# Factory lifting mobile robot

**Who needs it, and why**
- Chip plants keep wafer cassettes on castered trolleys, which staff push between store and process machines.
- We need a low, self-driving robot that runs under a trolley, lifts it, carries it and sets it down.

**What it must do**
- Carry 600 kg, with the load's centre up to 0.8 m above the floor and up to 50 mm ahead of or behind the middle.
- Drive at 2 m/s and pull away at 1 m/s² when laden.
- Lift within 5 s, with the trolley's casters at least 10 mm off the floor. The load stays up if power fails.
- Turn underneath while the trolley keeps its heading.
- Work 8 hours on a charge at a mean 170 W. The docks are 48 V.

**What it must fit**
- Trolleys: up to 1,200 mm square, underside 350 mm above the floor, a clear circle of 1,100 mm between the legs.
- Each trolley has two sockets, 32 mm wide and 45 mm deep, 200 mm apart across the middle. The robot may arrive 10 mm off.
- Empty, it passes gaps of 720 mm.
- Dry indoor floors, with joints that step up to 3 mm.
- Service hoists limit the empty robot to 170 kg.

**People**
- It works among staff, to ISO 3691-4.
- From full speed, laden, it stops within 2.5 m, even if its drives fail to slow it.
- Staff can push a stopped robot aside.

**Making it**
- 1,500 a year.
- We build mobile robots, with our own machining and sheet-metal shop. Our laser cuts plate up to 25 mm. Final assembly is by hand.

The designer's answer:

**Under the trolley**

The trolley's underside, at 350 mm, rules the height, and the 1,100 mm circle between its legs rules the plan. A steered drive unit in the nose with fixed wheels near the tail would turn about the tail: a nose 765 mm ahead of that axle sweeps a circle of 1.5 m. So I put two driven wheels at mid-length and steer by their difference in speed. A body of 650 x 940 mm with rounded corners then turns in about 990 mm.

Both ends need a safety scanner. The front one sits on a lowered nose. The rear one rises through the deck, with its top at 285 mm. The load plate must turn above it, so its underside lies at 293 mm and its top at 306 mm. Two tapered pins reach 343 mm, which leaves 7 mm under the trolley. Their 7 mm tips enter a 32 mm socket from 12.5 mm off centre. A lift of 60 mm brings the plate to 366 mm: 44 mm to reach the trolley and 16 mm to raise it.

**Grip that follows the load**

I reckon with 750 kg laden, or 7.36 kN. Sprung drive wheels are the usual way to keep six wheels on a floor. But the tyres need well over 2 kN on them when laden, and springs set for that would lift an empty robot of 1.5 kN off its casters. So each drive wheel shares a pivoting steel rocker with a front caster, and the rear casters are fixed to the chassis. The pivot lies 135 mm ahead of the axle. With trailing casters the pivots take 317/452 of the weight and the tyres 171/306 of that: 39% whatever the payload, or 2.9 kN when laden.

A stop at 1.4 m/s² from forward travel needs 750 x 1.4 = 1,050 N. With the load 50 mm back the tyres stand at 2.5 kN, so friction must reach 0.42 before braking moves weight forward. The 3 mm joint is harder. In reverse, with the load back, the 65 mm rear casters carry 3.4 kN as they meet it and need 46% of that, 1.56 kN, to climb. Pulling backwards also unloads the tyres, to (3.98 x 215 - 1.56 x 90)/350 = 2.0 kN. At a friction of 0.6 they give 1.2 kN and slip. With the load centred, 0.46 is enough.

Each wheel gearmotor gives 30.5 N m, and 91 N m at peak. On a 90 mm radius the joint asks up to 70 N m a wheel and pulling away 34 N m plus rolling drag, so both draw on the peak. At 3,200 rpm through 15:1, a 180 mm tyre runs at 2.0 m/s. The worst caster load, in a stop from reverse with the load back, is about 2.3 kN; the casters are rated 300 kg.

**A lift that ends by itself**

Between chassis pads and lift frame there are 120 mm. Four ball screws are the alternative, but they need a belt to keep them together, and a brake has to hold the load at the top. I use a crank. Its 30 mm throw pulls a rod, which swings a cross shaft; two tie rods make a second shaft follow, and four bell cranks push the frame up on four links. Half a turn is the whole stroke. At both dead centres the load asks no torque of the motor, so no end stops are needed.

With 44 kg of frame and turntable the lifted weight is 6.3 kN. The crank needs about 6.3 kN x 30 mm = 190 N m; the gearmotor is rated 280. Its brake holds 1.5 x 300 = 450 N m, so a power cut at mid-stroke is safe too. At 60°/s the stroke takes 3 s plus ramps.

A stop with the load 50 mm forward tilts the frame with about 870 N m. Over 300 mm between link pairs, the worst link carries 3.0 kN. On a 16 mm pin in a bush 15 mm long that is 13 MPa, which suits a PTFE-lined bush. The links cannot hold the frame fore and aft, so two 25 mm guide posts do. Between post collar and guide tower 25 mm stay free for fingers. The sinking plate, though, stops 8 mm above the rear scanner and can crush one there; a guard that leaves the scanner's view open has to be worked out.

**Keeping the trolley's heading**

A slewing bearing with a geared outer ring carries the plate, and its open middle lets a camera look up at the trolley. A pinion of 19 teeth on the ring's 114 turns 21 N m into a rated 120 N m. A uniform 600 kg trolley 1.2 m square has 600 x 1.2²/6 = 144 kg m², so it gains 0.83 rad/s². Nothing electric turns with the plate, so there is no slip ring. The two cables of the turntable's motor lie in a three-quarter loop that opens as the frame rises.

**Castings, plate and plastic**

The chassis is sand-cast A356, because the wheels' notches leave a narrow waist. Two ribs, about 14 mm thick at their crest and reaching 90 mm above the floor, bridge it. I estimate 55 MPa there, still to be tested. Most pads are milled at one height from above, in one set-up.

Rockers, levers, links and rod are S355 plate, laser-cut, then machined where they mate. The lift frame starts as 25.4 mm plate, beyond our laser, so it is plasma-cut. It is milled to 18.5 mm except at four bosses, which leave 4.7 mm of steel above and below each 16 mm pin pilot. Covers are moulded PC-ABS; the walls lean 3.5° above the belt line, which helps most of them leave the tool. Brackets are bent sheet, and cover posts are turned from hexagon bar. I buy gearmotors, casters, slewing bearing, battery, drives, scanners and cameras.

**Stops, hands and spanners**

Stop buttons, bumper edges, scanners and separate wheel encoders go to a two-channel safety relay through cables that cross no circuit board. The drives ramp down by themselves. If they don't, the relay cuts torque and the spring brakes take over: 2 x 3.2 x 15 / 0.09 = 1,070 N, or 1.4 m/s².

Rockers, lift shafts and lift drive are built on the bench and bolted down from above. The lift frame is then lowered in and pinned to its links. Arches, rear casters, electronics and harness follow, then bumpers, panels, battery and covers, and the plate last. The price is service: to change the battery, the plate and the rear cover come off.

**Against the brief**

- Payload 600 kg: the lift has torque for it. Chassis, slewing bearing and full-load run are to be tested.
- Load 50 mm forward, 0.8 m high: held at 1.4 m/s², barely; missed in a harder stop. The payload tips with 96 N m and the robot's own sprung mass holds with about 146. A harder stop, such as spring brakes plus rolling drag, can nod the chassis 2.5° onto the rockers' stops, where the front casters hold it. That drops the trolley's front casters some 20 mm, past their 16 mm of clearance. So the rockers' swing must shrink to 1.0°, of which 3 mm joints ask 0.8°; the casters then drop 8 mm, or 12 mm with the trolley askew. Sag and worn tyres eat into both margins: to be tested. The rockers' feet would then stand only 1.0 and 1.2 mm above the chassis; stops that end so short a swing reliably have to be worked out. With the load 50 mm back, a stop from reverse leaves 1.9 kN on the tyres and asks a friction of 1,050 / 1,920 = 0.55; to be tested.
- Speed: 2.0 m/s at the motors' full 3,200 rpm, with nothing in hand; to be tested laden. If the load takes 0.5 mm off the tyres' rolling radius, faster motors are needed. Pulling away at 1 m/s²: within peak torque; to be tested on site floors.
- Lifting: 3 s plus ramps, so 4 s of the 5 allowed even with ramps of 1 s: met. Casters clear by 16 mm before the structure sags; to be measured laden. Holding without power: met, with 450 N m of brake against about 190.
- Trolley's heading kept: met by the turntable, at the acceleration above.
- 8 hours: 48 V x 30 Ah / 170 W = 8.5 h with a new battery. An aged one may fall short; to be tested. At 80% it gives 6.8 h, and guide tower, trays and charging socket leave no room for a larger one. So it must be changed once a full charge holds less than 28.5 Ah, which is 8 h. Its 15 cells charge at up to 55 V; whether the 48 V docks give that, and feed the socket's pilot pins, must be asked of the buyer.
- Height 343 mm under 350, turning circle 990 mm in 1,100, width 650 mm in 720 with the plate in line: met. Turned across, the plate spans 850 mm, so the controller must turn it back before the robot leaves a trolley. Arriving 10 mm off: the pins' tips still enter, up to 12.5 mm; how easily they centre a full trolley is to be tested. At 37 mm high they clear the bottom of the 45 mm sockets.
- 3 mm joints: missed in reverse from standstill with the load 50 mm back, where the tyres slip. Forwards, or with the load centred, to be tested. The controller must therefore pull off such a joint, turn the robot under the trolley and cross nose first, where the tyres carry 3.4 kN and have to pull only 1.1 kN. That routine is still to be worked out.
- Mass: my sum of the pieces is 150 kg, under 170; to be weighed.
- 1,500 a year: not shown until the hours of machining and assembly are reckoned.
- Stopping: braking alone takes 2²/(2 x 1.4) = 1.4 m. With reaction times I estimate 1.7 m, and 2.1 m if the drives fail. That is to be tested. ISO 3691-4: missed until the rear scanner has its guard, then to be tested.
- Pushing aside: missed with a flat battery. A held button opens the wheel brakes for up to 30 s; the force is to be tested. It needs power, so a flat robot must first be woken by a charger. The wheel brakes must get a self-closing hand release, reached from outside. Levers on both brakes, pull cables that follow the rockers and clear the lift, and a handle on the body have to be worked out.

I still owe the model below the shorter swing, the hand release and the guard at the rear scanner. All three hold up the robot's release.

design.py (build123d, millimetres) builds the pieces and their assembly, and ends with product, the parts list, where each made piece names the folder of its shop programs. Its other words: bodies: what moves as one, the first standing still; joins: how the copies of a body hold; joints: a tree, each at 0 in the pose drawn; stops: copies that meet at the end of a range; loops: pins that close a linkage; couples: gears, screws, belts and cables; rolls: how it runs on the floor; cables: drawn only; order: each copy with the way it comes from, and how far; show: about six seconds of the product at work; along: threaded on before the wire is fixed; carries: the load of its use; yearly: how many are made in a year; spec: the ratings, loads, sizes and flows of such a product; drives: what moves each axis; tools: tool points with their payload. Part 1 of 4:

FILE: design.py
import math
import re
from functools import cache

from build123d import *

# Forward is -Y, the robot's left is +X. The lift stands lowered.

BASE = (Align.CENTER, Align.CENTER, Align.MIN)
TOP = (Align.CENTER, Align.CENTER, Align.MAX)
SIDES = (1, -1)


def tan(angle):
    return math.tan(math.radians(angle))


def polar(r, angle, centre=(0, 0)):
    return centre[0] + r * math.cos(math.radians(angle)), centre[1] + r * math.sin(math.radians(angle))


def circle_of(r, count, start=0):
    return [polar(r, start + 360 * k / count) for k in range(count)]


def grid(dx, dy, centre=(0, 0)):
    return [(centre[0] + i * dx / 2, centre[1] + j * dy / 2) for i in SIDES for j in SIDES]


def both(points):
    """The points on the left, then their twins on the right."""
    return [(s * x, y) for s in SIDES for x, y in points]


def closed(half):
    """A symmetric outline from its half."""
    return half + [(-x, y) for x, y in reversed(half)]


# ---- Body ----
HALF_WIDTH, HALF_LENGTH = 323.5, 457  # at the belt line
BOW, CORNER = 650, 100  # radii of the ends and their corners
LEAN = 3.5  # of the walls above the belt line
WALL, PANEL_WALL, SEAM, DECK_SEAM = 3.5, 3, 0.5, 1.5
COVE, BOSS_ROOT = 1.5, 1  # radii in the mouldings' inside corners, and at the feet of slim bosses and low steps
CLEARANCE, BELT, DECK, NOSE = 25, 80, 226, 190
CAST_GAP = 2.5  # between the covers and the casting's raw faces
DECK_SHOULDER = (18, 14, 10)  # height, inset, blend
NOSE_SHOULDER = (11, 10, 6)
STEP_Y, STEP_R, STEP_SLOPE, STEP_BLEND = -264, 430, 32, 10  # the bowed step from deck to nose
DECK_COVE = 2  # at the step's foot and round the screw wells
OPENING = (320, 410)
REAR_BAND_TOP, SIDE_BAND_TOP, FRONT_BAND_TOP, REAR_SILL = 206, 149.5, 106, 118
REAR_PANEL_X, FASCIA_X, CHIN_X = 281, 301, 107
FASCIA_LEAN = 3  # of the seams at its ends, on which the bands' moulds shut
BAND_END_BREAK, FASCIA_END_BREAK = 2, 1.5  # they blunt bands and fascia where these seams cross the body's corners aslant
BROW_TOP, LENS_FOOT, LENS_TOP, LENS_TIP_X, LENS_TOP_X, LENS_END_Y, LENS_FLANGE = 176, 151, 169, 158, 184, -298, 28
ARCH_R, ARCH_RISE, ARCH_CURVE = 97, 3, [(121, BELT), (108, 142), (72, REAR_BAND_TOP)]  # its foot leans for the bands' moulds
POST_X = 283.5
REAR_POSTS = [(POST_X, 108), (POST_X, 295)]
DECK_POST, BAND_POST, NOSE_POST = (POST_X, -108), (296, -160), (292, -234)
TIP_POST, BRACKET_POST = (152, -402), (198, 373.5)  # they hold the front bands' tips and stay the rear bracket
FLANK_BUTTON = (-165, 163)  # blue restart on the right, brake release on the left
ANTENNA_AT, ANTENNA = (200, 175), (70, 24, 3)  # inside the rear band, so that no lead ends on the rear cover
COUPLER_AT, COUPLER, COUPLER_PITCH = (222, -30), (54, 40, 14), 16  # under the front cover's rear edge
FRONT_SCANNER, REAR_SCANNER = (0, -378), (101, 376)

# ---- Fascia and rear panel ----
FRONT_RECESS = [(270, 110.5), (270, 146), (150, 146), (101, 127)]
FRONT_FACET = (100, 436, 17)  # x and depth where it starts, angle
REAR_FACET, FACET_KNEE = (80, 436, 16.5), 20
FRONT_STOP, REAR_STOP, STOP_COLLARS = (-195, 128.3), (237, 164), (33, 45)
BLANKING_CAP, *BUTTONS = [(x, 162) for x in (-145, -117, -77, 77, 117)]
REAR_BUTTON, BUTTON_HOLE = (-176, 146), 12.3
CHIN, DEPTH_CAMERA_Z, DEPTH_CAMERA = 70, 88, (90, 25)
SCREEN_AT, SCREEN_WINDOW = (141, 166), (90, 55)
CONTROL_POCKET, BLANK_POCKET, BUTTON_POCKET = (84, 272, 126, 200), (-272, -84, 126, 200), (-240, -161, 133, 159)
SOCKET_RECESS, SOCKET_FLOOR, SOCKET_Z = (-69, 69, 130, 201), 402, 174
SOCKET_FRAME, SOCKET_FRAME_HEIGHT = (-80, 80, 121, 205), 1.2
FRONT_WEB, REAR_WEB = -420, 386  # outer faces of the brackets
WING_END, WING_FOOT, WING_TOP = 250, 109, 148  # the front bracket backs the fascia's ends
FASCIA_BOSSES = [(x, 119) for x in (-118, -58, 58, 118)]
PANEL_BOSSES = [(-250, 160), (-53, 145), (53, 145), (-53, 181), (53, 181), (207, 136), (207, 184)]
LIGHT_EDGES, LIGHT_TIP, LIGHT_T = (16, 33), 15.5, 1.6  # insets from the belt line, and the angle on the bow where the board starts
LIGHT_INSET, LIGHT_SCREWS, LIGHT_PLUG = 26, (17.6, 36, 81), (27.8, 22.7)  # inset and angles

# ---- Stock and threads ----
THIN, THICK = 1.9, 2.66  # sheet steel; the inside bend radius is one thickness
T10, T13, T16, T19, T25 = 9.53, 12.7, 15.88, 19.05, 25.4  # plate
PITCH = {3: 0.5, 4: 0.7, 5: 0.8, 6: 1, 8: 1.25, 10: 1.5, 12: 1.75, 16: 2}
CORE = {3: 2.5, 4: 3.3, 5: 4.2, 6: 5, 8: 6.8, 10: 8.5, 12: 10.2, 16: 14}
CLEAR = {3: 3.4, 4: 4.5, 5: 5.5, 6: 6.6, 8: 9, 10: 11}
LEAD_IN, EDGE_BREAK = 0.5, 0.5

# ---- Wheels, rockers and casters ----
AXLE, WHEEL_X, TYRE_WIDTH, HUB_D = 90, 277, 46, 132
WHEEL_BOLTS, WHEEL_SEAT, WHEEL_WEB, WHEEL_PILOT = circle_of(26, 6), 5, 14, 30
CAP_D, CAP_SEAT, CAP_SCREWS, CAP_THREAD = 92, 40, circle_of(41, 4, 45), 8
ROCKER_MID, ROCKER_PIVOT, ROCKER_SWING, ROCKER_SEAT = 233.5, -135, 2.5, 30  # the pivot gives the tyres two fifths of the laden weight
ROCKER_X = ROCKER_MID - T19 / 2
ROCKER_FEET = (-62, 51)  # from the pivot
ROCKER_SPAN = 30  # between the bearing blocks
REDUCER_PILOT, REDUCER_BOLTS = 80, circle_of(50, 8, 22.5)
CASTER_Y, CASTER_HEIGHT, CASTER_TRAIL, CASTER_WHEEL, CASTER_WELL = (-328, 295), 90, 22, 65, 132
CASTER_TOP, CASTER_BOLTS, REAR_PLATE_BOLTS, NOSE_BOLTS, NOSE_THREAD = (90, 8), grid(70, 70), grid(116, 116), [(0, -22), (0, 22)], 20
BEARING, BEARING_FLANGE = (25, 28, 16.5), (35, 1.5)  # flanged plain bush, ISO 3547
BLOCK, BLOCK_BOLTS, BLOCK_DOWELS = (80, 68, 18), (-32, 32), (-16, 16)
DOWEL, DOWEL_DEPTH, BLOCK_DOWEL_DEPTH = 6, 8, 10
END_PLAY = 0.25  # at each flange: the shafts float between their blocks
BEARING_SEAT, JOURNAL = BEARING[1], BEARING[0] - 0.03  # H7 and f7

STROKE, ARM, ROD, THROW, FRAME_Z = 60, 65, 95, 30, 165.5
LINK = FRAME_Z + T25 / 2 - (AXLE - STROKE / 2)  # its upper pin stands in the middle of a boss of the frame
SWING = math.degrees(math.asin(STROKE / 2 / ARM))
REACH = math.sqrt(ARM ** 2 - (STROKE / 2) ** 2)
FRAME_PIN_Y, LEVER_ANGLE = 150, 120
SHAFTS = [(way * FRAME_PIN_Y - REACH, AXLE) for way in (-1, 1)]
LIFT_PINS = [polar(ARM, -SWING, shaft) for shaft in SHAFTS]
TIE_PINS = [polar(ARM, 90 - SWING, shaft) for shaft in SHAFTS]
FRAME_PINS = [(y, z + LINK) for y, z in LIFT_PINS]
LEVER_PIN = polar(ARM, LEVER_ANGLE - SWING, SHAFTS[0])
CRANK_ANGLE = LEVER_ANGLE - 90  # crank and rod lie in line: the lower dead centre
CRANK_PIN = polar(-ROD, CRANK_ANGLE, LEVER_PIN)
CRANK = polar(-THROW, CRANK_ANGLE, CRANK_PIN)
HEX, HEX_PLAY, HEX_HUB, BELL_X, LIFT_BLOCK_X = 31.75, 0.06, 30, 113.5, 131
BELL_T = 15.5  # a bell crank is faced: it lies between a stop pin and a bush's flange, and lines its link up with the frame
BELL_FACE = BELL_X + BELL_T
PINCH_X, PINCH_LUG, PINCH_SLIT, PINCH_THREAD = -27, (-37, -19.5, -18, 22), 1.5, 33  # each hub is slit, and a screw closes it on the hexagon
BUSH = (16, 20, 15, 2)  # bore, seat, length, flange
SHOULDER, FRAME_PILOT = 16, 4  # of the pins, +0.25/0; those in the frame are longer by their H7 pilots
PIN_PLAY = (SHOULDER - BUSH[2]) / 2  # at each end of a bush; the thickest rolled plate still leaves 0.5 in all
LINK_FACE = PIN_PLAY + BUSH[3] + T13  # from a pin's seat to the far face of its link
SPHERICAL, SPHERICAL_SEAT, SPHERICAL_SHOULDER = (20, 35, 20, 12), 34.98, 31  # ISO 12240-1 series W: bore, outside, widths; its seat is M7
CLIP, CLIP_GROOVE, CLIP_LAND = (30.5, 1.5), (37, 1.6), 3  # the retaining ring's bore and thickness; groove to DIN 472
SEAT_DEPTH = CLIP_LAND + CLIP_GROOVE[1] + SPHERICAL[3]
ROD_PIN_HEAD, ROD_PIN_NECK, ROD_PIN_PILOT, ROD_PIN_END = (27, 8), (25, 2), 5, 18.5
ROD_PIN_SOCKET, ROD_PIN_DRILL = (12.1, 8), (12.1, 9.5)  # for a 12 mm key; the drill leaves room for the broach's chips
CRANK_FACE, CRANK_D, CRANK_PILOT, CRANK_BOLTS = -34, 88, 25, circle_of(32, 6)[1:]
ROD_X = CRANK_FACE - T19
STOP_PINS, STOP_PIN_DEPTH = (BELL_X - DOWEL / 2, DOWEL / 2 - BELL_X, CRANK_FACE + DOWEL / 2), 10  # the levers are pushed on against them
LIFT_REDUCER, LIFT_FEET, LIFT_WINDOW = (133, 62), 77, (-36, 38, 46)  # case of a cycloidal reducer of this torque; it dips through the floor
LIFT_MOTOR_BOLTS = [(x, CRANK[0] + s * LIFT_FEET) for x in (-17, 11.5, 40) for s in SIDES]
GUIDES, GUIDE_D, BUSHING = [(0, -168), (0, 168)], 24.9, (32, 30, 25.1)  # DIN 1850 bush: outside, length, bore
GUIDE_COLLAR, GUIDE_FILLET, FINGER_GAP = (37.5, 6), 2.5, 25  # ISO 13854 gap between collar and tower
GUIDE_LENGTH, GUIDE_SPIGOT, GUIDE_THREAD, TOWER_SPIGOT, TOWER_BORE, TOWER_BOLTS = 122, (25, 18), 22, (34, 4), 27, circle_of(27, 4, 45)
FRAME_T, FRAME_R, FRAME_THREADS = 18.5, 120.5, {4: 10, 5: 13.5, 12: FRAME_PILOT + 21}
FRAME_TOP = FRAME_Z + FRAME_T
PIN_BOSS_X, PIN_BOSS_WIDTH, PIN_BOSS_CORNER, PIN_BOSS_ROOT = 100, 34, 8, 2.3  # round each link's pin the frame keeps the plate's full thickness
PIN_BOSS_Y = FRAME_PIN_Y - PIN_BOSS_WIDTH / 2
LIMIT_X, LIMIT_FOOT = -97, [(x, CRANK[0]) for x in (-109, -123)]
LIMIT_RAILS = [(-22, 8), (0, 13), (22, 8)]  # place and width: the switches' bracket stands on narrow rails, which freeze before the slab
LIMITS = [polar(way * (THROW - 10), CRANK_ANGLE, CRANK) for way in SIDES]  # they see the rim of the crank pin's head

# ---- Turntable ----
MODULE, RING_TEETH, PINION_TEETH, BACKLASH, GEAR_Z, GEAR_WIDTH = 2, 114, 19, 0.15, 192, 20
PINION_ANGLE = -60.75
PINION = polar(MODULE * (RING_TEETH + PINION_TEETH) / 2, PINION_ANGLE)
PINION_BORE, PINION_KEY, TURN_PILOT, TURN_BOLTS = 14, (5, 9.3), 40, grid(44, 44)  # DIN 6885 key
RING_BORE, RING_RACE, RING_TOP = 66, 88, 224
KEY_HOLE, KEY_HOLE_D = (0, -103.4), 7  # turned over the gearmotor's inner screw, it lets a key through
RING_DOWEL_ANGLE, RING_DOWEL_DEPTH = 22.5, 13
INNER_BOLTS, RING_DOWELS, OUTER_BOLTS = circle_of(77, 8), circle_of(77, 2, RING_DOWEL_ANGLE), circle_of(99, 8, 22.5)
GUARD_TOP, GUARD_GAP, GUARD_TABS, GUARD_SCREW_Z = 240, 20, (-20, 165, 195), 175
PINION_COVER, PINION_COVER_SCREWS, GREASE_HOLES = (32, 94, -147, 221), [(42, -159), (84, -159)], [(43, 210), (83, 210)]
RISER_D, RISER = 25.4, 37.5
ADAPTER, ADAPTER_Z = 295, RING_TOP + T19 + RISER
PLATE_Z, PLATE, PLATE_HOLE, PLATE_SLOT = ADAPTER_Z + T13, (650, 850), 105, (112, 56, 264)
PLATE_BOLTS = grid(250, 250) + grid(250, 110)
PINS, PIN = [(-100, 0), (100, 0)], (30, 5, 25, 7, 37)  # foot and its height, cone, tip, height
PIN_THREAD = 14.5
ZERO_SENSOR, ZERO_SHELF, ZERO_SCREWS = (141, 0), 213, [(141, 27), (141, 41)]
SLEEVE_HOLE, FRAME_CLAMP = 16, (132, 34)
LOOP_CENTRE, LOOP_R, LOOP_CLAMP, LOOP_PITCH, LOOP_STANDOFF = (0, 5), 66, (44, 16, 22), 24, 45  # the motor's two cables lie half a pitch outside and inside this circle
MOTOR_CLAMP, SPINE_CLAMP = (LOOP_CENTRE[0] - LOOP_R, LOOP_CENTRE[1] - LOOP_CLAMP[1] / 2), (LOOP_CENTRE[0] - LOOP_CLAMP[1] / 2, LOOP_CENTRE[1] - LOOP_R)
CAMERA_BOLTS, CAMERA_STANDOFF, CAMERA_WINDOW = grid(44, 76), 60, (58, 108)
FLOOR_CAMERA_BOLTS = [(y, x) for x, y in CAMERA_BOLTS]

FLOOR, SLAB, PAD, HIGH_PAD, RIM, DRAFT, ROOT = 33, 41, 45, 50, 8, 1.5, 3
RIM_TOP = BELT + SEAM - CAST_GAP
WHEEL_NOTCH, MOTOR_NOTCH, ARCH_NOTCH, MOTOR_RECESS = (272, 97), (181, 68), 124, 38
SPINE = [(33.5, 66), (63.5, 151), (63.5, 202), (76.5, 202), (76.5, 149), (44.5, 59), (44.5, -59), (76.5, -149), (76.5, -300), (63.5, -300), (63.5, -151), (33.5, -66)]  # two ribs bridge the waist
CREST, CREST_ENDS, SADDLE, SADDLE_ENDS = 90, (-100, 40), 68, (-235, -185, 80, 160)  # the spine's top, and where it passes under the lift shafts
LUG, LUG_INSET, LUG_TOP, LUG_ANGLES, LUG_ROWS = 12, (4, 7, 17), 88, (-19, -11, 11, 19), (-300, -197, 197, 300)  # they back the bands' lower edges
SIDE_SLOTS, SIDE_SLOT = [(y, 60) for y in (-267, -185, 185, 267)], (26, 17, 5)
BUMPER_END, BUMPER_SCREW_Z, BUMPER_SCREWS, BUMPER_THREAD, CHANNEL_HOLE = 52, 39, (-21, -14, -7, 0, 7, 14, 21), 7, 3.8
BUMPER_LEAD, LEAD_HOLE = -3.5, 5  # where the safety edge's cable comes in
ARCH_X, POST_HEX, POST_THREAD, STUD_D, STUD, STUD_RELIEF = HALF_WIDTH + 1.4, 12.7, 15, 8, 12, (6.3, 2)
ARCH_FLANGE, ARCH_SLOPE, ARCH_EAR, ARCH_EYE = 56, 10, 28, 16.4
LONG_POST, SHORT_POST, BAND_TIP_POST, DUCT_POST = REAR_BAND_TOP - WALL - PAD - THICK, SIDE_BAND_TOP - WALL - PAD, FRONT_BAND_TOP - WALL - PAD, 120
CARRIERS, DRIVE, DRIVE_BOLTS = both([(186, -225)]), (98, 64, 28), [(-44, -24), (44, 24)]
DRIVE_PLUGS = {"safety": -24, "encoder": -10, "motor": 4, "control": 18, "supply": 32}
CARRIER_HEIGHT, CARRIER_BOLTS, THERMAL_PAD = 68, both([(25, 0)]), 1
BATTERY, BATTERY_Y = (306, 140, 154), 274
RETAINER_WIDTH, RETAINER_PLAY, RETAINER_SCREWS = 116, 0.2, grid(98, 168, (0, BATTERY_Y))
BATTERY_PAD, PAD_ROOM = (100, 120, 3), 2  # the retainer squeezes the foam by a third
DISTRIBUTOR, DISTRIBUTOR_BOX = (112, -374), (88, 30, 20, [(x, y) for y in (-8, 8) for x in (-27, -9, 9, 27)])
DISTRIBUTOR_SCREWS = [(DISTRIBUTOR[0] + s * DISTRIBUTOR_BOX[0] / 2, DISTRIBUTOR[1]) for s in SIDES]
DUCT, DUCT_X, DUCT_ENDS, DUCT_ROWS = (40, 25, 2), 254, (-165, 100), (-82, 88)
CABLE_POST, CLAMP, CLAMP_PITCH = (206, 90), (32, 16, 11), 18
PLUGS, PLUG_LENGTH, PLUG_THREAD, SOCKET_DEPTH = {"motor": (20, 17), "encoder": (15, 12)}, 40, 8, 22  # round motor plugs: outside and thread
FRONT_FEET, REAR_FEET = both([(74, -402), (122, -402)]), both([(140, 368), (154, 368)])
FRONT_SHELF, REAR_SHELF, SCANNER_BOLTS, REAR_SCANNER_BOLTS = 157, 196, grid(44, 44), [(-22, -8), (22, -8)]
BRACKET_POST_LENGTH, CLINCH_HOLE, GROMMET_HOLE = REAR_SHELF - THICK - PAD, 5.4, 16
DEPTH_CAMERA_BOLTS, SOCKET_BOLTS = [(x, DEPTH_CAMERA_Z) for x in (-22.5, 22.5)], [(x, SOCKET_Z - 28) for x in (-28, 28)]
SPEAKER, SPEAKER_BOLTS = (-93, 150), grid(56, 56)
TRAY_Z = CASTER_HEIGHT + T10
BOARD, BOARD_BOLTS, BOARD_STANDOFF = (80, 120, 1.6), grid(70, 110), 15
POWER_PLUGS = {"battery": (24, -52), "dock": (9, -52), "precharge": (-6, -52), "coil": (-21, -52), "link": (10, 51.5)}
CONTROL_PLUGS = {"computer": (-20, -52), "safety": (0, -52), "drives": (20, -52), "nose": (-31, -24), "lift": (-31, 4), "lights": (-31, 22), "battery": (31, -8), "link": (-10, 50), "tail": (16, 50)}
TRAY_ROWS, TRAY_WIDE, CONTACTOR_ROW, CONTACTOR_FEET = (-148, -99), 48, (40, 0, -40), 40
COMPUTER, RELAY, FUSES = [(2 * TRAY_WIDE, depth, height, [(16 * k, y) for y in rows for k in range(-2, 3)])  # feet, depth, height, and rows of five terminals
                          for depth, height, rows in ((50, 30, (-11, 11)), (44, 60, (-15, 0, 15)), (44, 30, (-11, 11)))]
CONTACTOR, TERMINAL = (CONTACTOR_FEET, 34, 50, both([(8, 0)])), (9, 6)


# ---- Modelling helpers ----
def frame_of(x0, x1, y0, y1):
    return [(x0, y0), (x1, y0), (x1, y1), (x0, y1)]


def outline(points, radius=0, grow=0):
    """A face with these corners, rounded and grown."""
    with BuildSketch() as face:
        with BuildLine():
            Polyline(points, close=True)
        make_face()
        if grow:
            offset(amount=grow, kind=Kind.INTERSECTION)
        if radius:
            fillet(face.vertices(), radius)
    shape = face.sketch.face()
    return shape if shape.normal_at().Z > 0 else -shape


def brick(x0, x1, y0, y1, z0, z1):
    return Solid.make_box(x1 - x0, y1 - y0, z1 - z0, Plane((x0, y0, z0)))


def prism(face, plane, depth, taper=0):
    """A face run up from a plane; a taper narrows it."""
    if not taper:
        return Solid.extrude(plane * face, plane.z_dir * depth)
    foot = face.outer_wire()
    return Solid.make_loft([plane * foot, plane.offset(depth) * foot.offset_2d(-depth * tan(taper), Kind.INTERSECTION)], ruled=True)


def peg(plane, at, d, depth, taper=0):
    """A round plug on a plane, narrowing by its draft."""
    start = Plane(plane.from_local_coords(at), z_dir=plane.z_dir)
    if taper:
        return Solid.make_cone(d / 2, d / 2 - depth * tan(taper), depth, start)
    return Solid.make_cylinder(d / 2, depth, start)


def level(z):
    return Plane.XY.offset(z)


def facing(y, way):
    """The upright plane at y that looks along way * Y; its coordinates are (-way * x, z)."""
    return Plane((0, y, 0), x_dir=(-way, 0, 0), z_dir=(0, way, 0))


def cut(*tools):
    add(list(tools), mode=Mode.SUBTRACT)


def keep(tool):
    add(tool, mode=Mode.INTERSECT)


# ---- The skin, from which all covers are cut ----
BOW_CENTRE = HALF_LENGTH - BOW
CORNER_X = HALF_WIDTH - CORNER
CORNER_ANGLE = math.degrees(math.asin(CORNER_X / (BOW - CORNER)))
CORNER_Y = BOW_CENTRE + math.sqrt((BOW - CORNER) ** 2 - CORNER_X ** 2)


def plan(inset, z):
    """The body's outline, drawn in by inset."""
    edges = []
    for s in SIDES:
        on_corner = lambda side, a: polar(CORNER - inset, 90 - side * a, (side * CORNER_X, CORNER_Y))
        run = [on_corner(1, 90), on_corner(1, 55), on_corner(1, CORNER_ANGLE), (0, HALF_LENGTH - inset), on_corner(-1, CORNER_ANGLE), on_corner(-1, 55), on_corner(-1, 90)]
        run = [Vector(s * x, s * y, z) for x, y in run]
        edges += [Edge.make_three_point_arc(*run[k:k + 3]) for k in (0, 2, 4)]
        edges.append(Edge.make_line(run[-1], (run[-1].X, -run[-1].Y, z)))
    return Wire(edges)


def leaning(z):
    return (z - BELT) * tan(LEAN)


def skin_depth(x, z):
    """How far from the axle the bowed end lies at x and z."""
    return BOW_CENTRE + math.sqrt((BOW - leaning(z)) ** 2 - x ** 2)


def corner_depth(x, z, inset):
    """The same on a corner, and that far inside the skin."""
    return CORNER_Y + math.sqrt((CORNER - inset - leaning(z)) ** 2 - (x - CORNER_X) ** 2)


@cache
def wall_body(inset=0, z0=BELT - 40, z1=DECK + 20):
    return Solid.make_loft([plan(inset + leaning(z), z) for z in (z0, z1)], ruled=True)


@cache
def hull(top, shoulder, wall=0):
    """The leaning wall with a blended shoulder and a flat top; with wall, the room inside it."""
    high, inset, blend = shoulder
    slope = math.degrees(math.atan(inset / high))
    knee = top - high - wall * tan((slope + LEAN) / 2)
    rim = leaning(top - high) + inset + wall * tan(45 - slope / 2)
    rows = [(leaning(BELT) + wall, BELT), (leaning(knee) + wall, knee), (rim, top - wall)]
    with BuildPart() as body:
        add(Solid.make_loft([plan(*row) for row in rows], ruled=True))
        fillet([e for e in body.edges() if e.bounding_box().min.Z > knee - 1 and e.bounding_box().size.Z < 1], blend - wall)
    return body.part


@cache
def front_hull(wall=0):
    """The deck ends in a bowed step, and the nose runs on below it."""
    high = DECK - NOSE + 20
    top_r = STEP_R - wall * tan(45 - STEP_SLOPE / 2)
    with BuildPart() as body:
        with Locations((0, STEP_Y + STEP_R, DECK - wall)):
            Cone(top_r + high * tan(STEP_SLOPE), top_r, high, align=TOP)
        fillet(body.edges().filter_by(GeomType.CIRCLE).sort_by(Axis.Z)[-1], STEP_BLEND - wall)
        add(hull(NOSE, NOSE_SHOULDER, wall))
        fillet(body.edges(Select.NEW).filter_by_position(Axis.Z, DECK - wall - high + 0.5, DECK), DECK_COVE + wall)
        keep(hull(DECK, DECK_SHOULDER, wall))
    return body.part


@cache
def arch_outline(grow=0, foot=BELT - 30):
    """The wheel arch's outer line, in y and z."""
    (y0, z0), (y1, z1), (y2, z2) = [(y + grow, z) for y, z in ARCH_CURVE]
    with BuildSketch() as face:
        with BuildLine():
            ThreePointArc((y0, z0), (y1, z1), (y2, z2 + grow))
            Polyline((y2, z2 + grow), (0, z2 + grow))
            Polyline((y0, z0), (y0 + 2 * grow, foot), (0, foot))
            mirror(about=Plane.YZ)
        make_face()
    return face.sketch.face()


@cache
def arch_room():
    return prism(arch_outline(SEAM), Plane.YZ.offset(-400), 800)


def through(points, way, radius=0, grow=0, taper=0):
    """An outline in x and z, run inward from outside the front (way -1) or the rear (1)."""
    return prism(outline([(way * x, z) for x, z in points], radius, grow), facing(way * (HALF_LENGTH + 2), -way), 200 if not taper else 100, taper)


def facet_body(facet, way, inset=0):
    """All that lies behind the flat seats of the stop button and the screen."""
    x, depth, angle = facet
    x, depth = x - inset * tan(angle / 2), depth - inset
    with BuildPart() as body:
        add(prism(outline(closed([(x, way * depth), (x + 260, way * (depth - 260 * tan(angle))), (x + 260, 0)])), level(BELT - 40), 220))
        fillet(body.edges().filter_by(Axis.Z).sort_by(Axis.Y, reverse=way > 0)[:2], FACET_KNEE - inset)
    return body.part


def pocket(sides, floor, cove, lip=0):
    """Sinks a pocket as far as the body called floor, with a round where the two meet. In the room behind a panel, lip rounds its mouth."""
    with BuildPart() as hollow:
        add(sides)
        cut(floor)
        fillet(hollow.edges(Select.NEW), cove)
    cut(hollow.part)
    if lip:
        fillet(edges(Select.NEW), lip)


def blend_in(bosses, radius):
    """Adds bosses, with a round at their roots."""
    add(bosses)
    fillet(edges(Select.NEW), radius)


def on_facet(facet, way, at):
    """A place on a flat seat, with z pointing out of the robot."""
    (x0, depth, angle), (x, z) = facet, at
    nx, ny = polar(1, 90 - math.copysign(angle, x))
    return Plane((x, way * (depth - (abs(x) - x0) * tan(angle)), z), x_dir=(-way * ny, nx, 0), z_dir=(nx, way * ny, 0)).location


def button_seat(at):
    return round(skin_depth(abs(at[0]) + 10, at[1] + 10) - 4.5 * (at == REAR_BUTTON) - 0.5, 1)


def on_light(side, inset, angle):
    """A point of a light board, about the centre of the body's corner. The board hangs face down."""
    r, centre = (BOW, (-CORNER_X, BOW_CENTRE - CORNER_Y)) if angle < CORNER_ANGLE else (CORNER, (0, 0))
    x, y = polar(r - inset, 90 - angle, centre)
    return side * x, y


def light_bolts(side):
    return [on_light(side, LIGHT_INSET, angle) for angle in LIGHT_SCREWS]


def light_screws(side):
    return [(side * CORNER_X + x, -CORNER_Y - y) for x, y in light_bolts(side)]


def screw_wells(points, top, seat):
    """Sunk seats for M5 screws, hanging from a cover's top."""
    blend_in([peg(under(top - 1), (x, -y), 18, top - 1 - seat, 1) for x, y in points], DECK_COVE)
    for x, y in points:
        pocket(peg(under(top + 1), (x, -y), 12.6, top + 1 - seat, 1), peg(level(seat - 1), (x, y), 18, 4), BOSS_ROOT)
    cut(*[peg(level(seat - 1), p, 6, 5) for p in points])


def band_tabs(points, top):
    """Ears at a band's top edge, which lie on the cover posts."""
    for x, y in points:
        s = math.copysign(1, x)
        ear = outline(frame_of(x - s * 11, s * (HALF_WIDTH + 10), y - 12, y + 12), 5)
        add(prism(ear, level(top - WALL), WALL, -3) & wall_body(1))
    cut(*[peg(level(top - WALL - 1), at, 6.4, WALL + 2, 2) for at in points])


def room_round_bosses(body, points, way, web):
    """The room behind a panel, less the hollow screw bosses that reach back to its bracket."""
    plane = facing(way * abs(web), way)
    with BuildPart() as room:
        add(body)
        cut(*[peg(plane, (-way * x, z), 7.5, 60, -0.7) - peg(plane, (-way * x, z), 2.8, 60, 0.5) for x, z in points])
        fillet([e for e in room.edges(Select.NEW) if all(math.dist((e.center().X, e.center().Z), at) > 3 for at in points)], BOSS_ROOT)
    return room.part


def drilled(plane, points, d, depth):
    """Holes into the face that the plane lies on."""
    cut(*[peg(plane.offset(-depth), p, d, depth + 0.5) for p in points])


def turned(profile):
    """A solid of revolution about Z, from (radius, z) corners."""
    with BuildPart() as solid:
        revolve(Plane.XZ * outline(profile), Axis.Z)
    return solid.part


def sunk(plane, points, profile):
    """A turned hollow at each point, its z = 0 on the plane."""
    tool = turned(profile)
    cut(*[plane.location * Pos(*p) * tool for p in points])


def tapped(plane, points, d, depth):
    """Blind threads, each with the tap drill's run-on and point."""
    core, end = CORE[d] / 2, depth + 1.6 * PITCH[d]
    sunk(plane, points, [(0, 0.5), (d / 2, 0.5), (d / 2, -depth), (core, -depth), (core, -end), (0, -end - core * tan(31))])


def reamed(plane, points, d, depth):
    """Blind dowel holes, with a lead-in and the drill's point."""
    r = d / 2
    sunk(plane, points, [(0, 0.5), (r + 0.9, 0.5), (r, -0.4), (r, -depth), (r - 0.1, -depth), (r - 0.1, -depth - 1), (0, -depth - 1 - (r - 0.1) * tan(31))])


def seat(plane, points, d, depth):
    """Through bores with a lead-in on the plane's side."""
    r = d / 2
    sunk(plane, points, [(0, 0.5), (r + 0.5 + LEAD_IN, 0.5), (r, -LEAD_IN), (r, -depth), (0, -depth)])


def countersunk(plane, points, d, depth):
    head, r = 1.12 * d, CLEAR[d] / 2
    sunk(plane, points, [(0, 0.5), (head + 0.5, 0.5), (r, r - head), (r, -depth), (0, -depth)])


def under(z):
    """The face at z that looks down; its second coordinate is -y."""
    return Plane((0, 0, z), x_dir=(1, 0, 0), z_dir=(0, 0, -1))


def edge_plane(at, z, angle):
    """The upright plane through a point, looking out at that angle."""
    return Plane((*at, z), x_dir=(0, 0, 1), z_dir=(*polar(1, angle), 0))


def folded(points, plane, low, high, t):
    """Sheet bent along this middle line, from low to high across the plane."""
    with BuildPart() as sheet:
        with BuildSketch(plane.offset(low)):
            with BuildLine():
                FilletPolyline(points, radius=1.5 * t)
            trace(line_width=t)
        extrude(amount=high - low, dir=plane.z_dir)
    return sheet.part


def belted(*eyes):
    """The outline that wraps circles (x, y, r), given anticlockwise."""
    ends = []
    for (x0, y0, r0), (x1, y1, r1) in zip(eyes, eyes[1:] + eyes[:1]):
        angle = math.degrees(math.atan2(y1 - y0, x1 - x0) - math.acos((r0 - r1) / math.hypot(x1 - x0, y1 - y0)))
        ends.append((angle, polar(r0, angle, (x0, y0)), polar(r1, angle, (x1, y1))))
    edges = []
    for k, (x, y, r) in enumerate(eyes):
        (a0, _, start), (a1, end, onward) = ends[k - 1], ends[k]
        edges += [Edge.make_three_point_arc(start, polar(r, a0 + (a1 - a0) % 360 / 2, (x, y)), end), Edge.make_line(end, onward)]
    return Face(Wire(edges))


def gear_outline(teeth, backlash):
    """Involute teeth of 20 degrees, the first on +X."""
    pitch = MODULE * teeth / 2
    base, root, tip = pitch * math.cos(math.radians(20)), pitch - 1.25 * MODULE, pitch + MODULE
    involute = lambda r: math.degrees(math.sqrt((r / base) ** 2 - 1) - math.acos(base / r))
    half = lambda r: 90 / teeth - math.degrees(backlash / 2 / pitch) + involute(pitch) - involute(max(r, base))
    radii = [max(root, base) + (tip - max(root, base)) * f for f in (0, 0.1, 0.3, 0.6, 1)]
    edges = []
    for k in range(teeth):
        a, step = 360 * k / teeth, 360 / teeth
        for s in SIDES:
            edges.append(Edge.make_spline([Vector(polar(r, a + s * half(r))) for r in radii]))
            if base > root:
                edges.append(Edge.make_line(polar(root, a + s * half(root)), polar(base, a + s * half(base))))
        edges.append(Edge.make_three_point_arc(polar(tip, a - half(tip)), polar(tip, a), polar(tip, a + half(tip))))
        edges.append(Edge.make_three_point_arc(polar(root, a + half(root)), polar(root, a + step / 2), polar(root, a + step - half(root))))
    return Face(Wire(edges))


def shifted(points, by, turn=0):
    c, s = polar(1, turn)
    return [(by[0] + c * x - s * y, by[1] + s * x + c * y) for x, y in points]


# ---- Covers: moulded PC-ABS ----
def deck_opening():
    return prism(outline(grid(*OPENING)[:2] + grid(*OPENING)[:1:-1], 12), level(DECK + 1).rotated((180, 0, 0)), WALL + 3, 3)


def seam_cut(way):
    """All beyond the seam between the two top covers."""
    half = DECK_SEAM / 2
    points = [(-way * half, REAR_BAND_TOP - 2), (-way * (half + 0.4), DECK + 2), (way * 600, DECK + 2), (way * 600, BELT - 1), (-way * half, BELT - 1)]
    return prism(outline(points), Plane.YZ.offset(-400), 800)


def make_rear_cover():
    with BuildPart() as cover:
        add(hull(DECK, DECK_SHOULDER))
        cut(hull(DECK, DECK_SHOULDER, WALL), brick(-400, 400, -500, 500, 0, REAR_BAND_TOP + SEAM), seam_cut(-1))
        cut(deck_opening())
        cut(prism(outline(frame_of(-32, 32, -32, 32), 6), Plane((*REAR_SCANNER, DECK + 1), z_dir=(0, 0, -1), x_dir=(1, 0, 0)), WALL + 3, 3))
        screw_wells(both(REAR_POSTS), DECK, REAR_BAND_TOP)
    return cover.part


@cache
def under_front_cover():
    """What the front cover's lower edge leaves free: for bands, lenses, brow and wheel arches."""
    with BuildPart() as room:
        add(brick(-400, 400, -520, 60, BELT - 1, SIDE_BAND_TOP + SEAM))
        add(arch_room())
        add(prism(outline([(-520, BELT), (LENS_END_Y + 8, BELT), (LENS_END_Y + SEAM, LENS_TOP + SEAM), (-520, LENS_TOP + SEAM)]), Plane.YZ.offset(-400), 800))
        add(through(closed([(LENS_TOP_X + 2, LENS_TOP - 3), (LENS_TOP_X - 3, BROW_TOP + SEAM)]), -1))
    return room.part


def flank_plane(side, at=FLANK_BUTTON):
    """The leaning wall's outer face."""
    y, z = at
    out, up = polar(1, LEAN)
    return Plane((side * (HALF_WIDTH - leaning(z)), y, z), x_dir=(0, 1, 0), z_dir=(side * out, 0, up))


def front_cover_moulding():
    with BuildPart() as cover:
        add(front_hull())
        cut(front_hull(WALL), under_front_cover(), seam_cut(1))
        cut(deck_opening())
        cut(peg(level(NOSE + 1).rotated((180, 0, 0)), (FRONT_SCANNER[0], -FRONT_SCANNER[1]), 86, WALL + 3, 3))
        screw_wells(both([DECK_POST]), DECK, REAR_BAND_TOP - WALL)
        screw_wells(both([NOSE_POST]), NOSE, SIDE_BAND_TOP)
        for at in light_screws(1) + light_screws(-1):  # bosses for lens and light board
            blend_in(peg(level(LENS_TOP), at, 6.5, NOSE - LENS_TOP - 3, -0.7), BOSS_ROOT)
            cut(peg(level(LENS_TOP), at, 2.3, 16, 0.5))
    return cover.part


def make_front_cover():
    with BuildPart() as cover:
        add(front_cover_moulding())
        for s in SIDES:
            drilled(flank_plane(s), [(0, 0)], BUTTON_HOLE, WALL + 1)
    return cover.part


def make_rear_band():
    with BuildPart() as band:
        add(wall_body(0, BELT + SEAM, REAR_BAND_TOP))
        cut(wall_body(WALL), arch_room(), brick(-400, 400, -500, 0, 0, DECK))
        cut(through(closed([(REAR_PANEL_X + SEAM, REAR_SILL), (REAR_PANEL_X + 2.2, DECK)]), 1))
        band_tabs(both(REAR_POSTS), REAR_BAND_TOP)
    return band.part


def tip_ear():
    x, y = TIP_POST
    return outline(frame_of(x - 12, x + 12, -HALF_LENGTH, y + 11), 5)


def fascia_end(z, gap=0):
    return FASCIA_X + gap + (z - SIDE_BAND_TOP) * tan(FASCIA_LEAN), z


def fascia_window():
    return through(closed([fascia_end(FRONT_BAND_TOP, SEAM), fascia_end(DECK, SEAM)]), -1)


def make_front_band_left():
    with BuildPart() as band:
        add(wall_body(0, BELT + SEAM, SIDE_BAND_TOP))
        cut(wall_body(WALL), arch_room(), brick(-400, 400, 0, 500, 0, DECK), brick(-400, 0, -500, 0, 0, DECK))
        cut(through(closed([(CHIN_X, BELT - 5), (CHIN_X + 1, FRONT_BAND_TOP + 1)]), -1), fascia_window())
        seam = [e for e in band.edges() if e.bounding_box().size.Z > 20 and abs(e.center().X - fascia_end(e.center().Z, SEAM)[0]) < 0.1]
        chamfer(min(seam, key=lambda e: e.center().Y), BAND_END_BREAK)
        band_tabs([BAND_POST, NOSE_POST], SIDE_BAND_TOP)
        add(prism(tip_ear(), level(FRONT_BAND_TOP - WALL), WALL, -3) & wall_body(1))
        cut(peg(level(FRONT_BAND_TOP - WALL - 1), TIP_POST, 6.4, WALL + 2, 2))
    return band.part


def make_front_band_right():
    with BuildPart() as band:
        add(mirror(make_front_band_left(), Plane.YZ, mode=Mode.PRIVATE))
    return band.part


@cache
def lens_room():
    """The room behind a lens and under its flange."""
    with BuildPart() as room:
        add(wall_body(PANEL_WALL, BELT, LENS_TOP - PANEL_WALL))
        fillet(room.faces().sort_by(Axis.Z)[-1].edges(), COVE)
    return room.part


def make_lens_left():
    """Of an opal, light-diffusing grade."""
    with BuildPart() as lens:
        add(wall_body(0, LENS_FOOT, LENS_TOP))
        cut(lens_room(), wall_body(LENS_FLANGE))
        cut(brick(0, LENS_TOP_X - 3, -500, 0, 0, DECK) & wall_body(PANEL_WALL))
        keep(brick(0, 400, -500, LENS_END_Y, 0, DECK))
        cut(through(closed([(LENS_TIP_X, SIDE_BAND_TOP), (LENS_TIP_X + 0.3, SIDE_BAND_TOP + 6), (LENS_TOP_X - 6, LENS_TOP + 1)]), -1))
        cut(*[peg(level(LENS_TOP - 4), p, 3.4, 5) for p in light_screws(1)])
    return lens.part


def make_lens_right():
    with BuildPart() as lens:
        add(mirror(make_lens_left(), Plane.YZ, mode=Mode.PRIVATE))
    return lens.part


def button_dimples(points, way, wall):
    """Flat seats for the panel buttons; with wall, their backs."""
    for x, z in points:
        with BuildPart() as dimple:
            add(peg(facing(way * (button_seat((x, z)) - wall), way), (-way * x, z), 19 + 2 * wall, 14, -2))
            fillet(dimple.edges().filter_by(GeomType.CIRCLE).sort_by(SortBy.RADIUS)[0], COVE + wall * 2 / 3)
        cut(dimple.part)
        if wall:
            fillet(edges(Select.NEW), BOSS_ROOT)


@cache
def fascia_body(wall=0):
    with BuildPart() as body:
        add(wall_body(wall))
        pocket(through(closed(FRONT_RECESS), -1, 3 + wall, wall, 0.7), facet_body(FRONT_FACET, -1, wall), COVE + wall, wall and COVE)
        button_dimples(BUTTONS + [BLANKING_CAP], -1, wall)
    return body.part


@cache
def fascia_room():
    """At each end it runs out sideways, and leaves a land in place of a feather edge."""
    low, high = [(-corner_depth(*fascia_end(z), PANEL_WALL) - FASCIA_END_BREAK, z) for z in (FRONT_BAND_TOP, LENS_FOOT)]
    run_out = outline([(low[0], 0), low, high, (high[0], DECK), (0, DECK), (0, 0)])
    return room_round_bosses(fascia_body(PANEL_WALL) + prism(run_out, Plane.YZ.offset(-400), 800), FASCIA_BOSSES, -1, FRONT_WEB)


@cache
def fascia_solid():
    """The fascia with its outline and holes, before it is hollowed."""
    edge = [(CHIN_X - SEAM, CHIN), (CHIN_X - SEAM, FRONT_BAND_TOP + SEAM), fascia_end(FRONT_BAND_TOP + SEAM), fascia_end(SIDE_BAND_TOP + 1),
            (LENS_TIP_X - SEAM, SIDE_BAND_TOP + 1), (LENS_TIP_X - SEAM, SIDE_BAND_TOP + 6.5), (LENS_TOP_X - 5, LENS_TOP + 2.3), (LENS_TOP_X - 5, BROW_TOP)]
    face = facing(-HALF_LENGTH - 2, 1)
    with BuildPart() as fascia:
        add(fascia_body())
        keep(through(closed(edge), -1))
        cut(peg(Plane(on_facet(FRONT_FACET, -1, FRONT_STOP)), (0, 0), STOP_COLLARS[0], 0.8, -20))  # the collar's seat stays flat through the rounds
        cut(peg(face, (-FRONT_STOP[0], FRONT_STOP[1]), 22.6, 80))  # 22 mm panel hole, IEC 60947-5-1
        cut(*[peg(face, (-x, z), BUTTON_HOLE, 40) for x, z in BUTTONS + [BLANKING_CAP]])
        with BuildSketch(face):
            with Locations((0, DEPTH_CAMERA_Z)):
                SlotOverall(DEPTH_CAMERA[0] + 1.5, DEPTH_CAMERA[1] + 1.5)
        extrude(amount=12, mode=Mode.SUBTRACT)
    return fascia.part


def make_fascia():
    with BuildPart() as fascia:
        add(fascia_solid())
        cut(fascia_room())
    return fascia.part


@cache
def rear_panel_body(wall=0):
    with BuildPart() as body:
        add(wall_body(wall))
        if not wall:
            blend_in(through(frame_of(*SOCKET_FRAME), 1, 5, 0, -2) & wall_body(-SOCKET_FRAME_HEIGHT), BOSS_ROOT)
        lip = wall and BOSS_ROOT  # the outer pockets meet the bow aslant, where a larger round would sink the face
        pocket(through(frame_of(*CONTROL_POCKET), 1, 4 + wall, wall, 0.7), facet_body(REAR_FACET, 1, wall), COVE + wall, lip)
        pocket(through(frame_of(*SOCKET_RECESS), 1, 4 + wall, wall, 2), brick(-99, 99, 0, SOCKET_FLOOR - wall, 0, DECK), COVE + wall, wall and COVE)
        pocket(through(frame_of(*BLANK_POCKET), 1, 4 + wall, wall, 0.7), wall_body(wall + 2), COVE, lip)
        pocket(through(frame_of(*BUTTON_POCKET), 1, 3 + wall, wall, 0.7), wall_body(wall + 3.5), BOSS_ROOT, lip)
        button_dimples([REAR_BUTTON], 1, wall)
    return body.part


@cache
def rear_panel_room():
    return room_round_bosses(rear_panel_body(PANEL_WALL), PANEL_BOSSES, 1, REAR_WEB)

@cache
def rear_panel_solid():
    """The rear panel with its outline and windows, before it is hollowed."""
    face = facing(HALF_LENGTH + 2, -1)
    (x, z), (w, h) = SCREEN_AT, SCREEN_WINDOW
    with BuildPart() as panel:
        add(rear_panel_body())
        keep(through(frame_of(-REAR_PANEL_X, REAR_PANEL_X, REAR_SILL + SEAM, REAR_BAND_TOP), 1))
        cut(peg(face, REAR_STOP, 22.6, 90), peg(face, REAR_BUTTON, BUTTON_HOLE, 60))  # 22 mm panel hole, IEC 60947-5-1
        cut(through(frame_of(x - w / 2, x + w / 2, z - h / 2, z + h / 2), 1, 2))
        cut(through(frame_of(-39, 39, SOCKET_Z - 22, SOCKET_Z + 22), 1, 3))
    return panel.part


def make_rear_panel():
    with BuildPart() as panel:
        add(rear_panel_solid())
        cut(rear_panel_room())
    return panel.part


# ---- Chassis: sand-cast A356 in temper T6, milled from above and drilled round its rim ----
BLOCKS = [(s * x, y, s * way) for s in SIDES for x, y, way in ((ROCKER_MID + ROCKER_SPAN / 2, ROCKER_PIVOT, 1), (ROCKER_MID - ROCKER_SPAN / 2, ROCKER_PIVOT, -1))]
BLOCKS += [(s * LIFT_BLOCK_X, y, s) for y, _ in SHAFTS for s in SIDES]  # open face, axis, and the way that the block runs from there
BLOCK_SCREWS, BLOCK_PINS = [[(x + way * BLOCK[2] / 2, y + d) for x, y, way in BLOCKS for d in places] for places in (BLOCK_BOLTS, BLOCK_DOWELS)]
CASTERS = [(s * ROCKER_MID, y) for y in CASTER_Y for s in SIDES]
CASTER_BOSSES = [p for at in CASTERS[2:] for p in shifted(REAR_PLATE_BOLTS, at)]
CARRIER_SCREWS = [p for at in CARRIERS for p in shifted(CARRIER_BOLTS, at, 90)]
TOWER_SCREWS = [p for at in GUIDES for p in shifted(TOWER_BOLTS, at)]
DUCT_POSTS = both([(DUCT_X, y) for y in DUCT_ROWS])
LONG_POSTS, SHORT_POSTS = both([REAR_POSTS[0], DECK_POST]), both([BAND_POST, NOSE_POST])
LONE_POSTS = SHORT_POSTS + DUCT_POSTS[1::2] + both([TIP_POST, BRACKET_POST]) + [CABLE_POST]
POSTS = LONG_POSTS + DUCT_POSTS[::2] + LONE_POSTS
PADS = [(s * x, y, w, h) for s in SIDES for x, y, w, h in [
    *[(LIFT_BLOCK_X + BLOCK[2] / 2, y, BLOCK[2] + 6, 88) for y, _ in SHAFTS], (ROCKER_MID, ROCKER_PIVOT + 9, ROCKER_SPAN + 2 * BLOCK[2] + 6, 106),
    (ROCKER_MID, ROCKER_PIVOT + ROCKER_FEET[0], 30, 20), (288, 109, 34, 20), (281, -109, 48, 20),
    (*CARRIERS[0], 18, DRIVE[0] - 6), (98, -403, 76, 24), (145, 369, 36, 24)]]
PADS += [(0, 226, 290, 14), (0, 322, 290, 14), *[(-114, CRANK[0] + dy, 40, wide) for dy, wide in LIMIT_RAILS],
         *[(x, y, 20, 20) for x, y in RETAINER_SCREWS + LONE_POSTS], *[(x, y, 16, 20) for x, y in DISTRIBUTOR_SCREWS], *[(x, y, 70, 76) for x, y in GUIDES]]
HIGH_PADS = [(11.5, CRANK[0] + s * LIFT_FEET, 84, 26) for s in SIDES]
RIBS = [(s * x, y, w, h) for s in SIDES for x, y, w, h in [(100, 346, 8, 192), (98, -427, 8, 32)]] + [(0, 350, 8, 198), (11.5, -430, 8, 38)]
FEED = 16  # ribs as thick as the slab: they feed the pads and bosses on the thin floor while these freeze
FEED_RIBS = [(s * x, y, w, h) for s in SIDES for x, y, w, h in [
    (236, 103, 96, 26), (CASTER_BOSSES[1][0], 173, FEED, 136), (RETAINER_SCREWS[0][0], 308, FEED, 108), (136, 314, FEED, 124), (172, 366, 64, FEED)]] + [(146, DISTRIBUTOR[1], 28, FEED)]
LUGS = [Pos(0, way * BOW_CENTRE) * Rot(0, 0, way * 90 + a) * Pos(BOW, 0) for way in SIDES for a in LUG_ANGLES] + [Pos(s * HALF_WIDTH, y) * Rot(0, 0, 90 - 90 * s) for s in SIDES for y in LUG_ROWS]


def rooted(section, top, draft=2):
    """A drafted boss or pad of that section at its top, blended into the floor."""
    foot = FLOOR - 0.2
    with BuildPart() as boss:
        extrude(Pos(0, 0, foot) * Face(section.outer_wire().offset_2d((top - foot) * tan(draft))), top - foot, dir=(0, 0, 1), taper=draft)
        extrude(Pos(0, 0, foot) * Face(section.outer_wire().offset_2d(ROOT + 3)), 1, dir=(0, 0, -1))
        fillet(boss.faces().filter_by(Plane.XY).sort_by(Axis.Z)[1].inner_wires()[0].edges(), ROOT)
    return boss.part


def block_of(x, y, w, h, top):
    return rooted(outline(frame_of(x - w / 2, x + w / 2, y - h / 2, y + h / 2), min(w, h, 14) / 2 - 0.5), top)


def spine(stock):
    """The ribs that carry the bending past the wheels' notches. They meet round the floor camera's well and run out into the slab."""
    (front, rear), (y0, y1, y2, y3) = CREST_ENDS, SADDLE_ENDS
    ends, over = [f(y for _, y in SPINE) for f in (min, max)], 0.2
    ridge = [(y + over * (y - foot), CREST + over * (CREST - SADDLE)) for y, foot in ((front, y1), (rear, y2))]
    side = [(ends[0], CLEARANCE), (ends[0], SLAB - 1), (y0, SADDLE), (y1, SADDLE), *ridge, (y2, SADDLE), (y3, SADDLE), (ends[1], SLAB - 1), (ends[1], CLEARANCE)]
    return rooted(outline(closed(SPINE), 5), CREST + stock, DRAFT) & prism(outline(side), Plane.YZ.offset(-100), 200)


def rim_inset(z):
    return (z - BELT) * tan(DRAFT)


def bumper_places(angles=BUMPER_SCREWS):
    """The planes of the channel screws, front then rear."""
    return [edge_plane(polar(BOW - rim_inset(BUMPER_SCREW_Z), way * 90 + a, (0, way * BOW_CENTRE)), BUMPER_SCREW_Z, way * 90 + a) for way in (-1, 1) for a in angles]


def side_slot(side, y, z, out=0):
    w, h, deep = SIDE_SLOT
    return prism(outline(frame_of(y - w / 2, y + w / 2, z - h / 2, z + h / 2), 3), Plane.YZ.offset(HALF_WIDTH - deep + 1 if side > 0 else -HALF_WIDTH - 1 - out), deep + out)


@cache
def chassis_wall():
    return Solid.make_loft([plan(rim_inset(z), z) for z in (CLEARANCE, RIM_TOP)], ruled=True)


@cache
def chassis_casting(stock=0):
    """The chassis as it leaves the sand, with stock on its pads."""
    opening = lambda points, z, r=6: prism(outline(points, r), level(z), 100, -DRAFT)
    with BuildPart() as casting:
        add(chassis_wall())
        cut(Solid.make_loft([plan(RIM + (BELT - z) * tan(DRAFT), z) for z in (FLOOR, BELT + 1)], ruled=True))
        fillet([e for e in casting.edges() if abs(e.center().Z - FLOOR) < 0.01], 4)
        slab = [(142, -420), (142, -290), (ROCKER_MID, -290), (ROCKER_MID, -256), (320, -256), (320, -60), (196, -60), (196, 215), (140, 262)]
        add(prism(outline(closed(slab), 6), level(FLOOR - 1), SLAB - FLOOR + 1, 5))
        cut(*[opening(frame_of(s * 46, s * 210, -46, 46), MOTOR_RECESS) for s in SIDES])
        cut(*[opening(frame_of(s * 300, s * 350, -ARCH_NOTCH, ARCH_NOTCH), SLAB) for s in SIDES])
        cut(opening(frame_of(-CHIN_X - CAST_GAP, CHIN_X + CAST_GAP, -480, -420), CHIN - CAST_GAP))
        add([block_of(*rib, SLAB) for rib in RIBS + FEED_RIBS] + [spine(stock)])
        root, face, back = LUG_INSET
        lug = prism(outline(frame_of(-back, -root, -LUG / 2, LUG / 2), 3), under(LUG_TOP), LUG_TOP - FLOOR + 1, -DRAFT)
        lug -= prism(outline([(0, RIM_TOP), (0, LUG_TOP + 1), (-face - 0.5, LUG_TOP + 1), (-face, RIM_TOP)]), Plane.XZ.offset(-LUG), 2 * LUG)
        add([place * lug for place in LUGS])
        add([block_of(*pad, PAD + stock) for pad in PADS] + [block_of(*pad, HIGH_PAD + stock) for pad in HIGH_PADS])
        add([rooted(Face(Pos(*at) * Wire.make_circle(11.4)), CASTER_HEIGHT + stock, DRAFT) for at in CASTER_BOSSES])
        (wx, wy), (mx, my) = WHEEL_NOTCH, MOTOR_NOTCH
        cut(*[opening([(s * x, y) for x, y in ((mx, -my), (wx, -my), (wx, -wy), (350, -wy), (350, wy), (wx, wy), (wx, my), (mx, my))], CLEARANCE - 1, 14) for s in SIDES])
        cut(*[peg(level(CLEARANCE - 1), p, CASTER_WELL, 30, -DRAFT) for p in CASTERS])
        cut(opening(closed([(CAMERA_WINDOW[0] / 2, s * CAMERA_WINDOW[1] / 2) for s in SIDES]), CLEARANCE - 1, 10))
        cut(opening(frame_of(*LIFT_WINDOW[:2], CRANK[0] - LIFT_WINDOW[2], CRANK[0] + LIFT_WINDOW[2]), CLEARANCE - 1, 5))
    return casting.part


def chassis_threads():
    """Face height, places, thread and its depth."""
    return [(CASTER_HEIGHT, CASTER_BOSSES, 8, 18), (HIGH_PAD, LIFT_MOTOR_BOLTS, 10, 16), (PAD, BLOCK_SCREWS + POSTS, 8, 14), (PAD, CARRIER_SCREWS, 6, 15),
            (PAD, TOWER_SCREWS + RETAINER_SCREWS + FRONT_FEET + REAR_FEET + LIMIT_FOOT, 5, 13), (CREST, [SPINE_CLAMP], 5, 13), (PAD, DISTRIBUTOR_SCREWS, 4, 10), (CREST, FLOOR_CAMERA_BOLTS, 4, 10)]


def make_chassis():
    with BuildPart() as chassis:
        add(chassis_casting())
        cut(*[side_slot(s, y, z) for s in SIDES for y, z in SIDE_SLOTS])
        for z, points, d, depth in chassis_threads():
            tapped(level(z), points, d, depth)
        reamed(level(PAD), BLOCK_PINS, DOWEL, DOWEL_DEPTH)
        seat(level(PAD), GUIDES, TOWER_SPIGOT[0], TOWER_SPIGOT[1] + 1)
        for plane in bumper_places():
            tapped(plane, [(0, 0)], 3, BUMPER_THREAD)
        for plane in bumper_places([BUMPER_LEAD]):
            drilled(plane, [(0, 0)], LEAD_HOLE, 2 * RIM)
    return chassis.part


def make_wheel_arch():
    """Local x runs outward from its outer face. The long posts stand on its feet and pass through the ears of its top flange."""
    mid, top, post = -THICK / 2, REAR_BAND_TOP - THICK / 2, POST_X - ARCH_X
    end, crown, rows = REAR_POSTS[0][1] + 12, ARCH_CURVE[2][0], [s * REAR_POSTS[0][1] for s in SIDES]
    tip = polar(ARCH_FLANGE, 180 + ARCH_SLOPE, (mid, top))
    flange = Plane(Plane.XZ * Pos(mid, top) * Rot(0, 0, ARCH_SLOPE) * Rot(-90, 0, 0))
    ears = [(v, u) for u, v in closed([(crown, 10), (crown, -ARCH_EAR), (end, -ARCH_EAR), (end, -ARCH_FLANGE - 1)])]
    with BuildPart() as arch:
        add(folded([(-54, PAD + THICK / 2), (mid, PAD + THICK / 2), (mid, top), tip], Plane.XZ, -130, 130, THICK))
        face = prism(arch_outline(0, PAD - 1), Plane.YZ.offset(-60), 70) - brick(-60, 10, -130, 130, top - 7, DECK) - brick(-60, -10, -130, 130, AXLE, DECK)
        keep(face + prism(outline(ears), flange.offset(-10), 20))
        cut(peg(Plane.YZ.offset(-60), (0, AXLE + ARCH_RISE), 2 * ARCH_R, 70) - brick(-60, -10, -130, 130, AXLE, DECK), brick(-60, 10, -ARCH_R, ARCH_R, 0, AXLE + ARCH_RISE))
        drilled(level(PAD + THICK), [(post, y) for y in rows], CLEAR[STUD_D], THICK)
        drilled(flange.offset(THICK / 2), [((post - mid) / math.cos(math.radians(ARCH_SLOPE)), y) for y in rows], ARCH_EYE, THICK + 0.5)
    return arch.part


STUD_PROFILE = [(0, 0), (STUD_RELIEF[0] / 2, 0), (STUD_RELIEF[0] / 2, -STUD_RELIEF[1]), (STUD_D / 2, -STUD_RELIEF[1]), (STUD_D / 2, 0.8 - STUD), (STUD_D / 2 - 0.8, -STUD), (0, -STUD)]


def cover_post(length):
    with BuildPart() as post:
        with BuildSketch():
            RegularPolygon(POST_HEX / 2, 6, major_radius=False)
        extrude(amount=length)
        add(turned(STUD_PROFILE))
        tapped(level(length), [(0, 0)], 5, POST_THREAD)
    return post.part


def make_long_post():
    return cover_post(LONG_POST)


def make_short_post():
    return cover_post(SHORT_POST)


def make_bracket_post():
    return cover_post(BRACKET_POST_LENGTH)


def make_duct_post():
    return cover_post(DUCT_POST)


def make_tip_post():
    return cover_post(BAND_TIP_POST)


# ---- Bumpers ----
BACK = tan(DRAFT)
CHANNEL = [(-BACK, 26), (6, 26), (6, 31), (4.6, 31), (4.6, 27.6), (1.8, 27.6), (1.8, 50.4), (4.6, 50.4), (4.6, 47), (6, 47), (6, 63), (4, 66), (-41 * BACK, 66),
           (-39.4 * BACK, 64.4), (3.2, 64.4), (4.4, 62.5), (4.4, 52), (-27 * BACK, 52)]  # out from the chassis's foot, and height


def round_the_end(section, end):
    """A section run along the rear bow and into both corners."""
    with BuildPart() as run:
        for s in SIDES:
            for centre, radius, start, turn in (((0, BOW_CENTRE), BOW, 0, CORNER_ANGLE), ((s * CORNER_X, CORNER_Y), CORNER, CORNER_ANGLE, end - CORNER_ANGLE)):
                out = 90 - s * start
                plane = Plane((*polar(radius - rim_inset(CLEARANCE), out, centre), 0), x_dir=(*polar(1, out), 0), z_dir=(*polar(1, out - 90), 0))
                revolve(plane * section, Axis((*centre, 0), (0, 0, -s)), turn)
    return run.part


def make_bumper_channel():
    with BuildPart() as channel:
        add(round_the_end(outline(CHANNEL), BUMPER_END))
        cut(*[peg(plane.offset(-1), (0, 0), CHANNEL_HOLE, 5) for plane in bumper_places()[len(BUMPER_SCREWS):]])
        cut(peg(bumper_places([BUMPER_LEAD])[1].offset(-1), (0, 0), LEAD_HOLE, 5))
    return channel.part
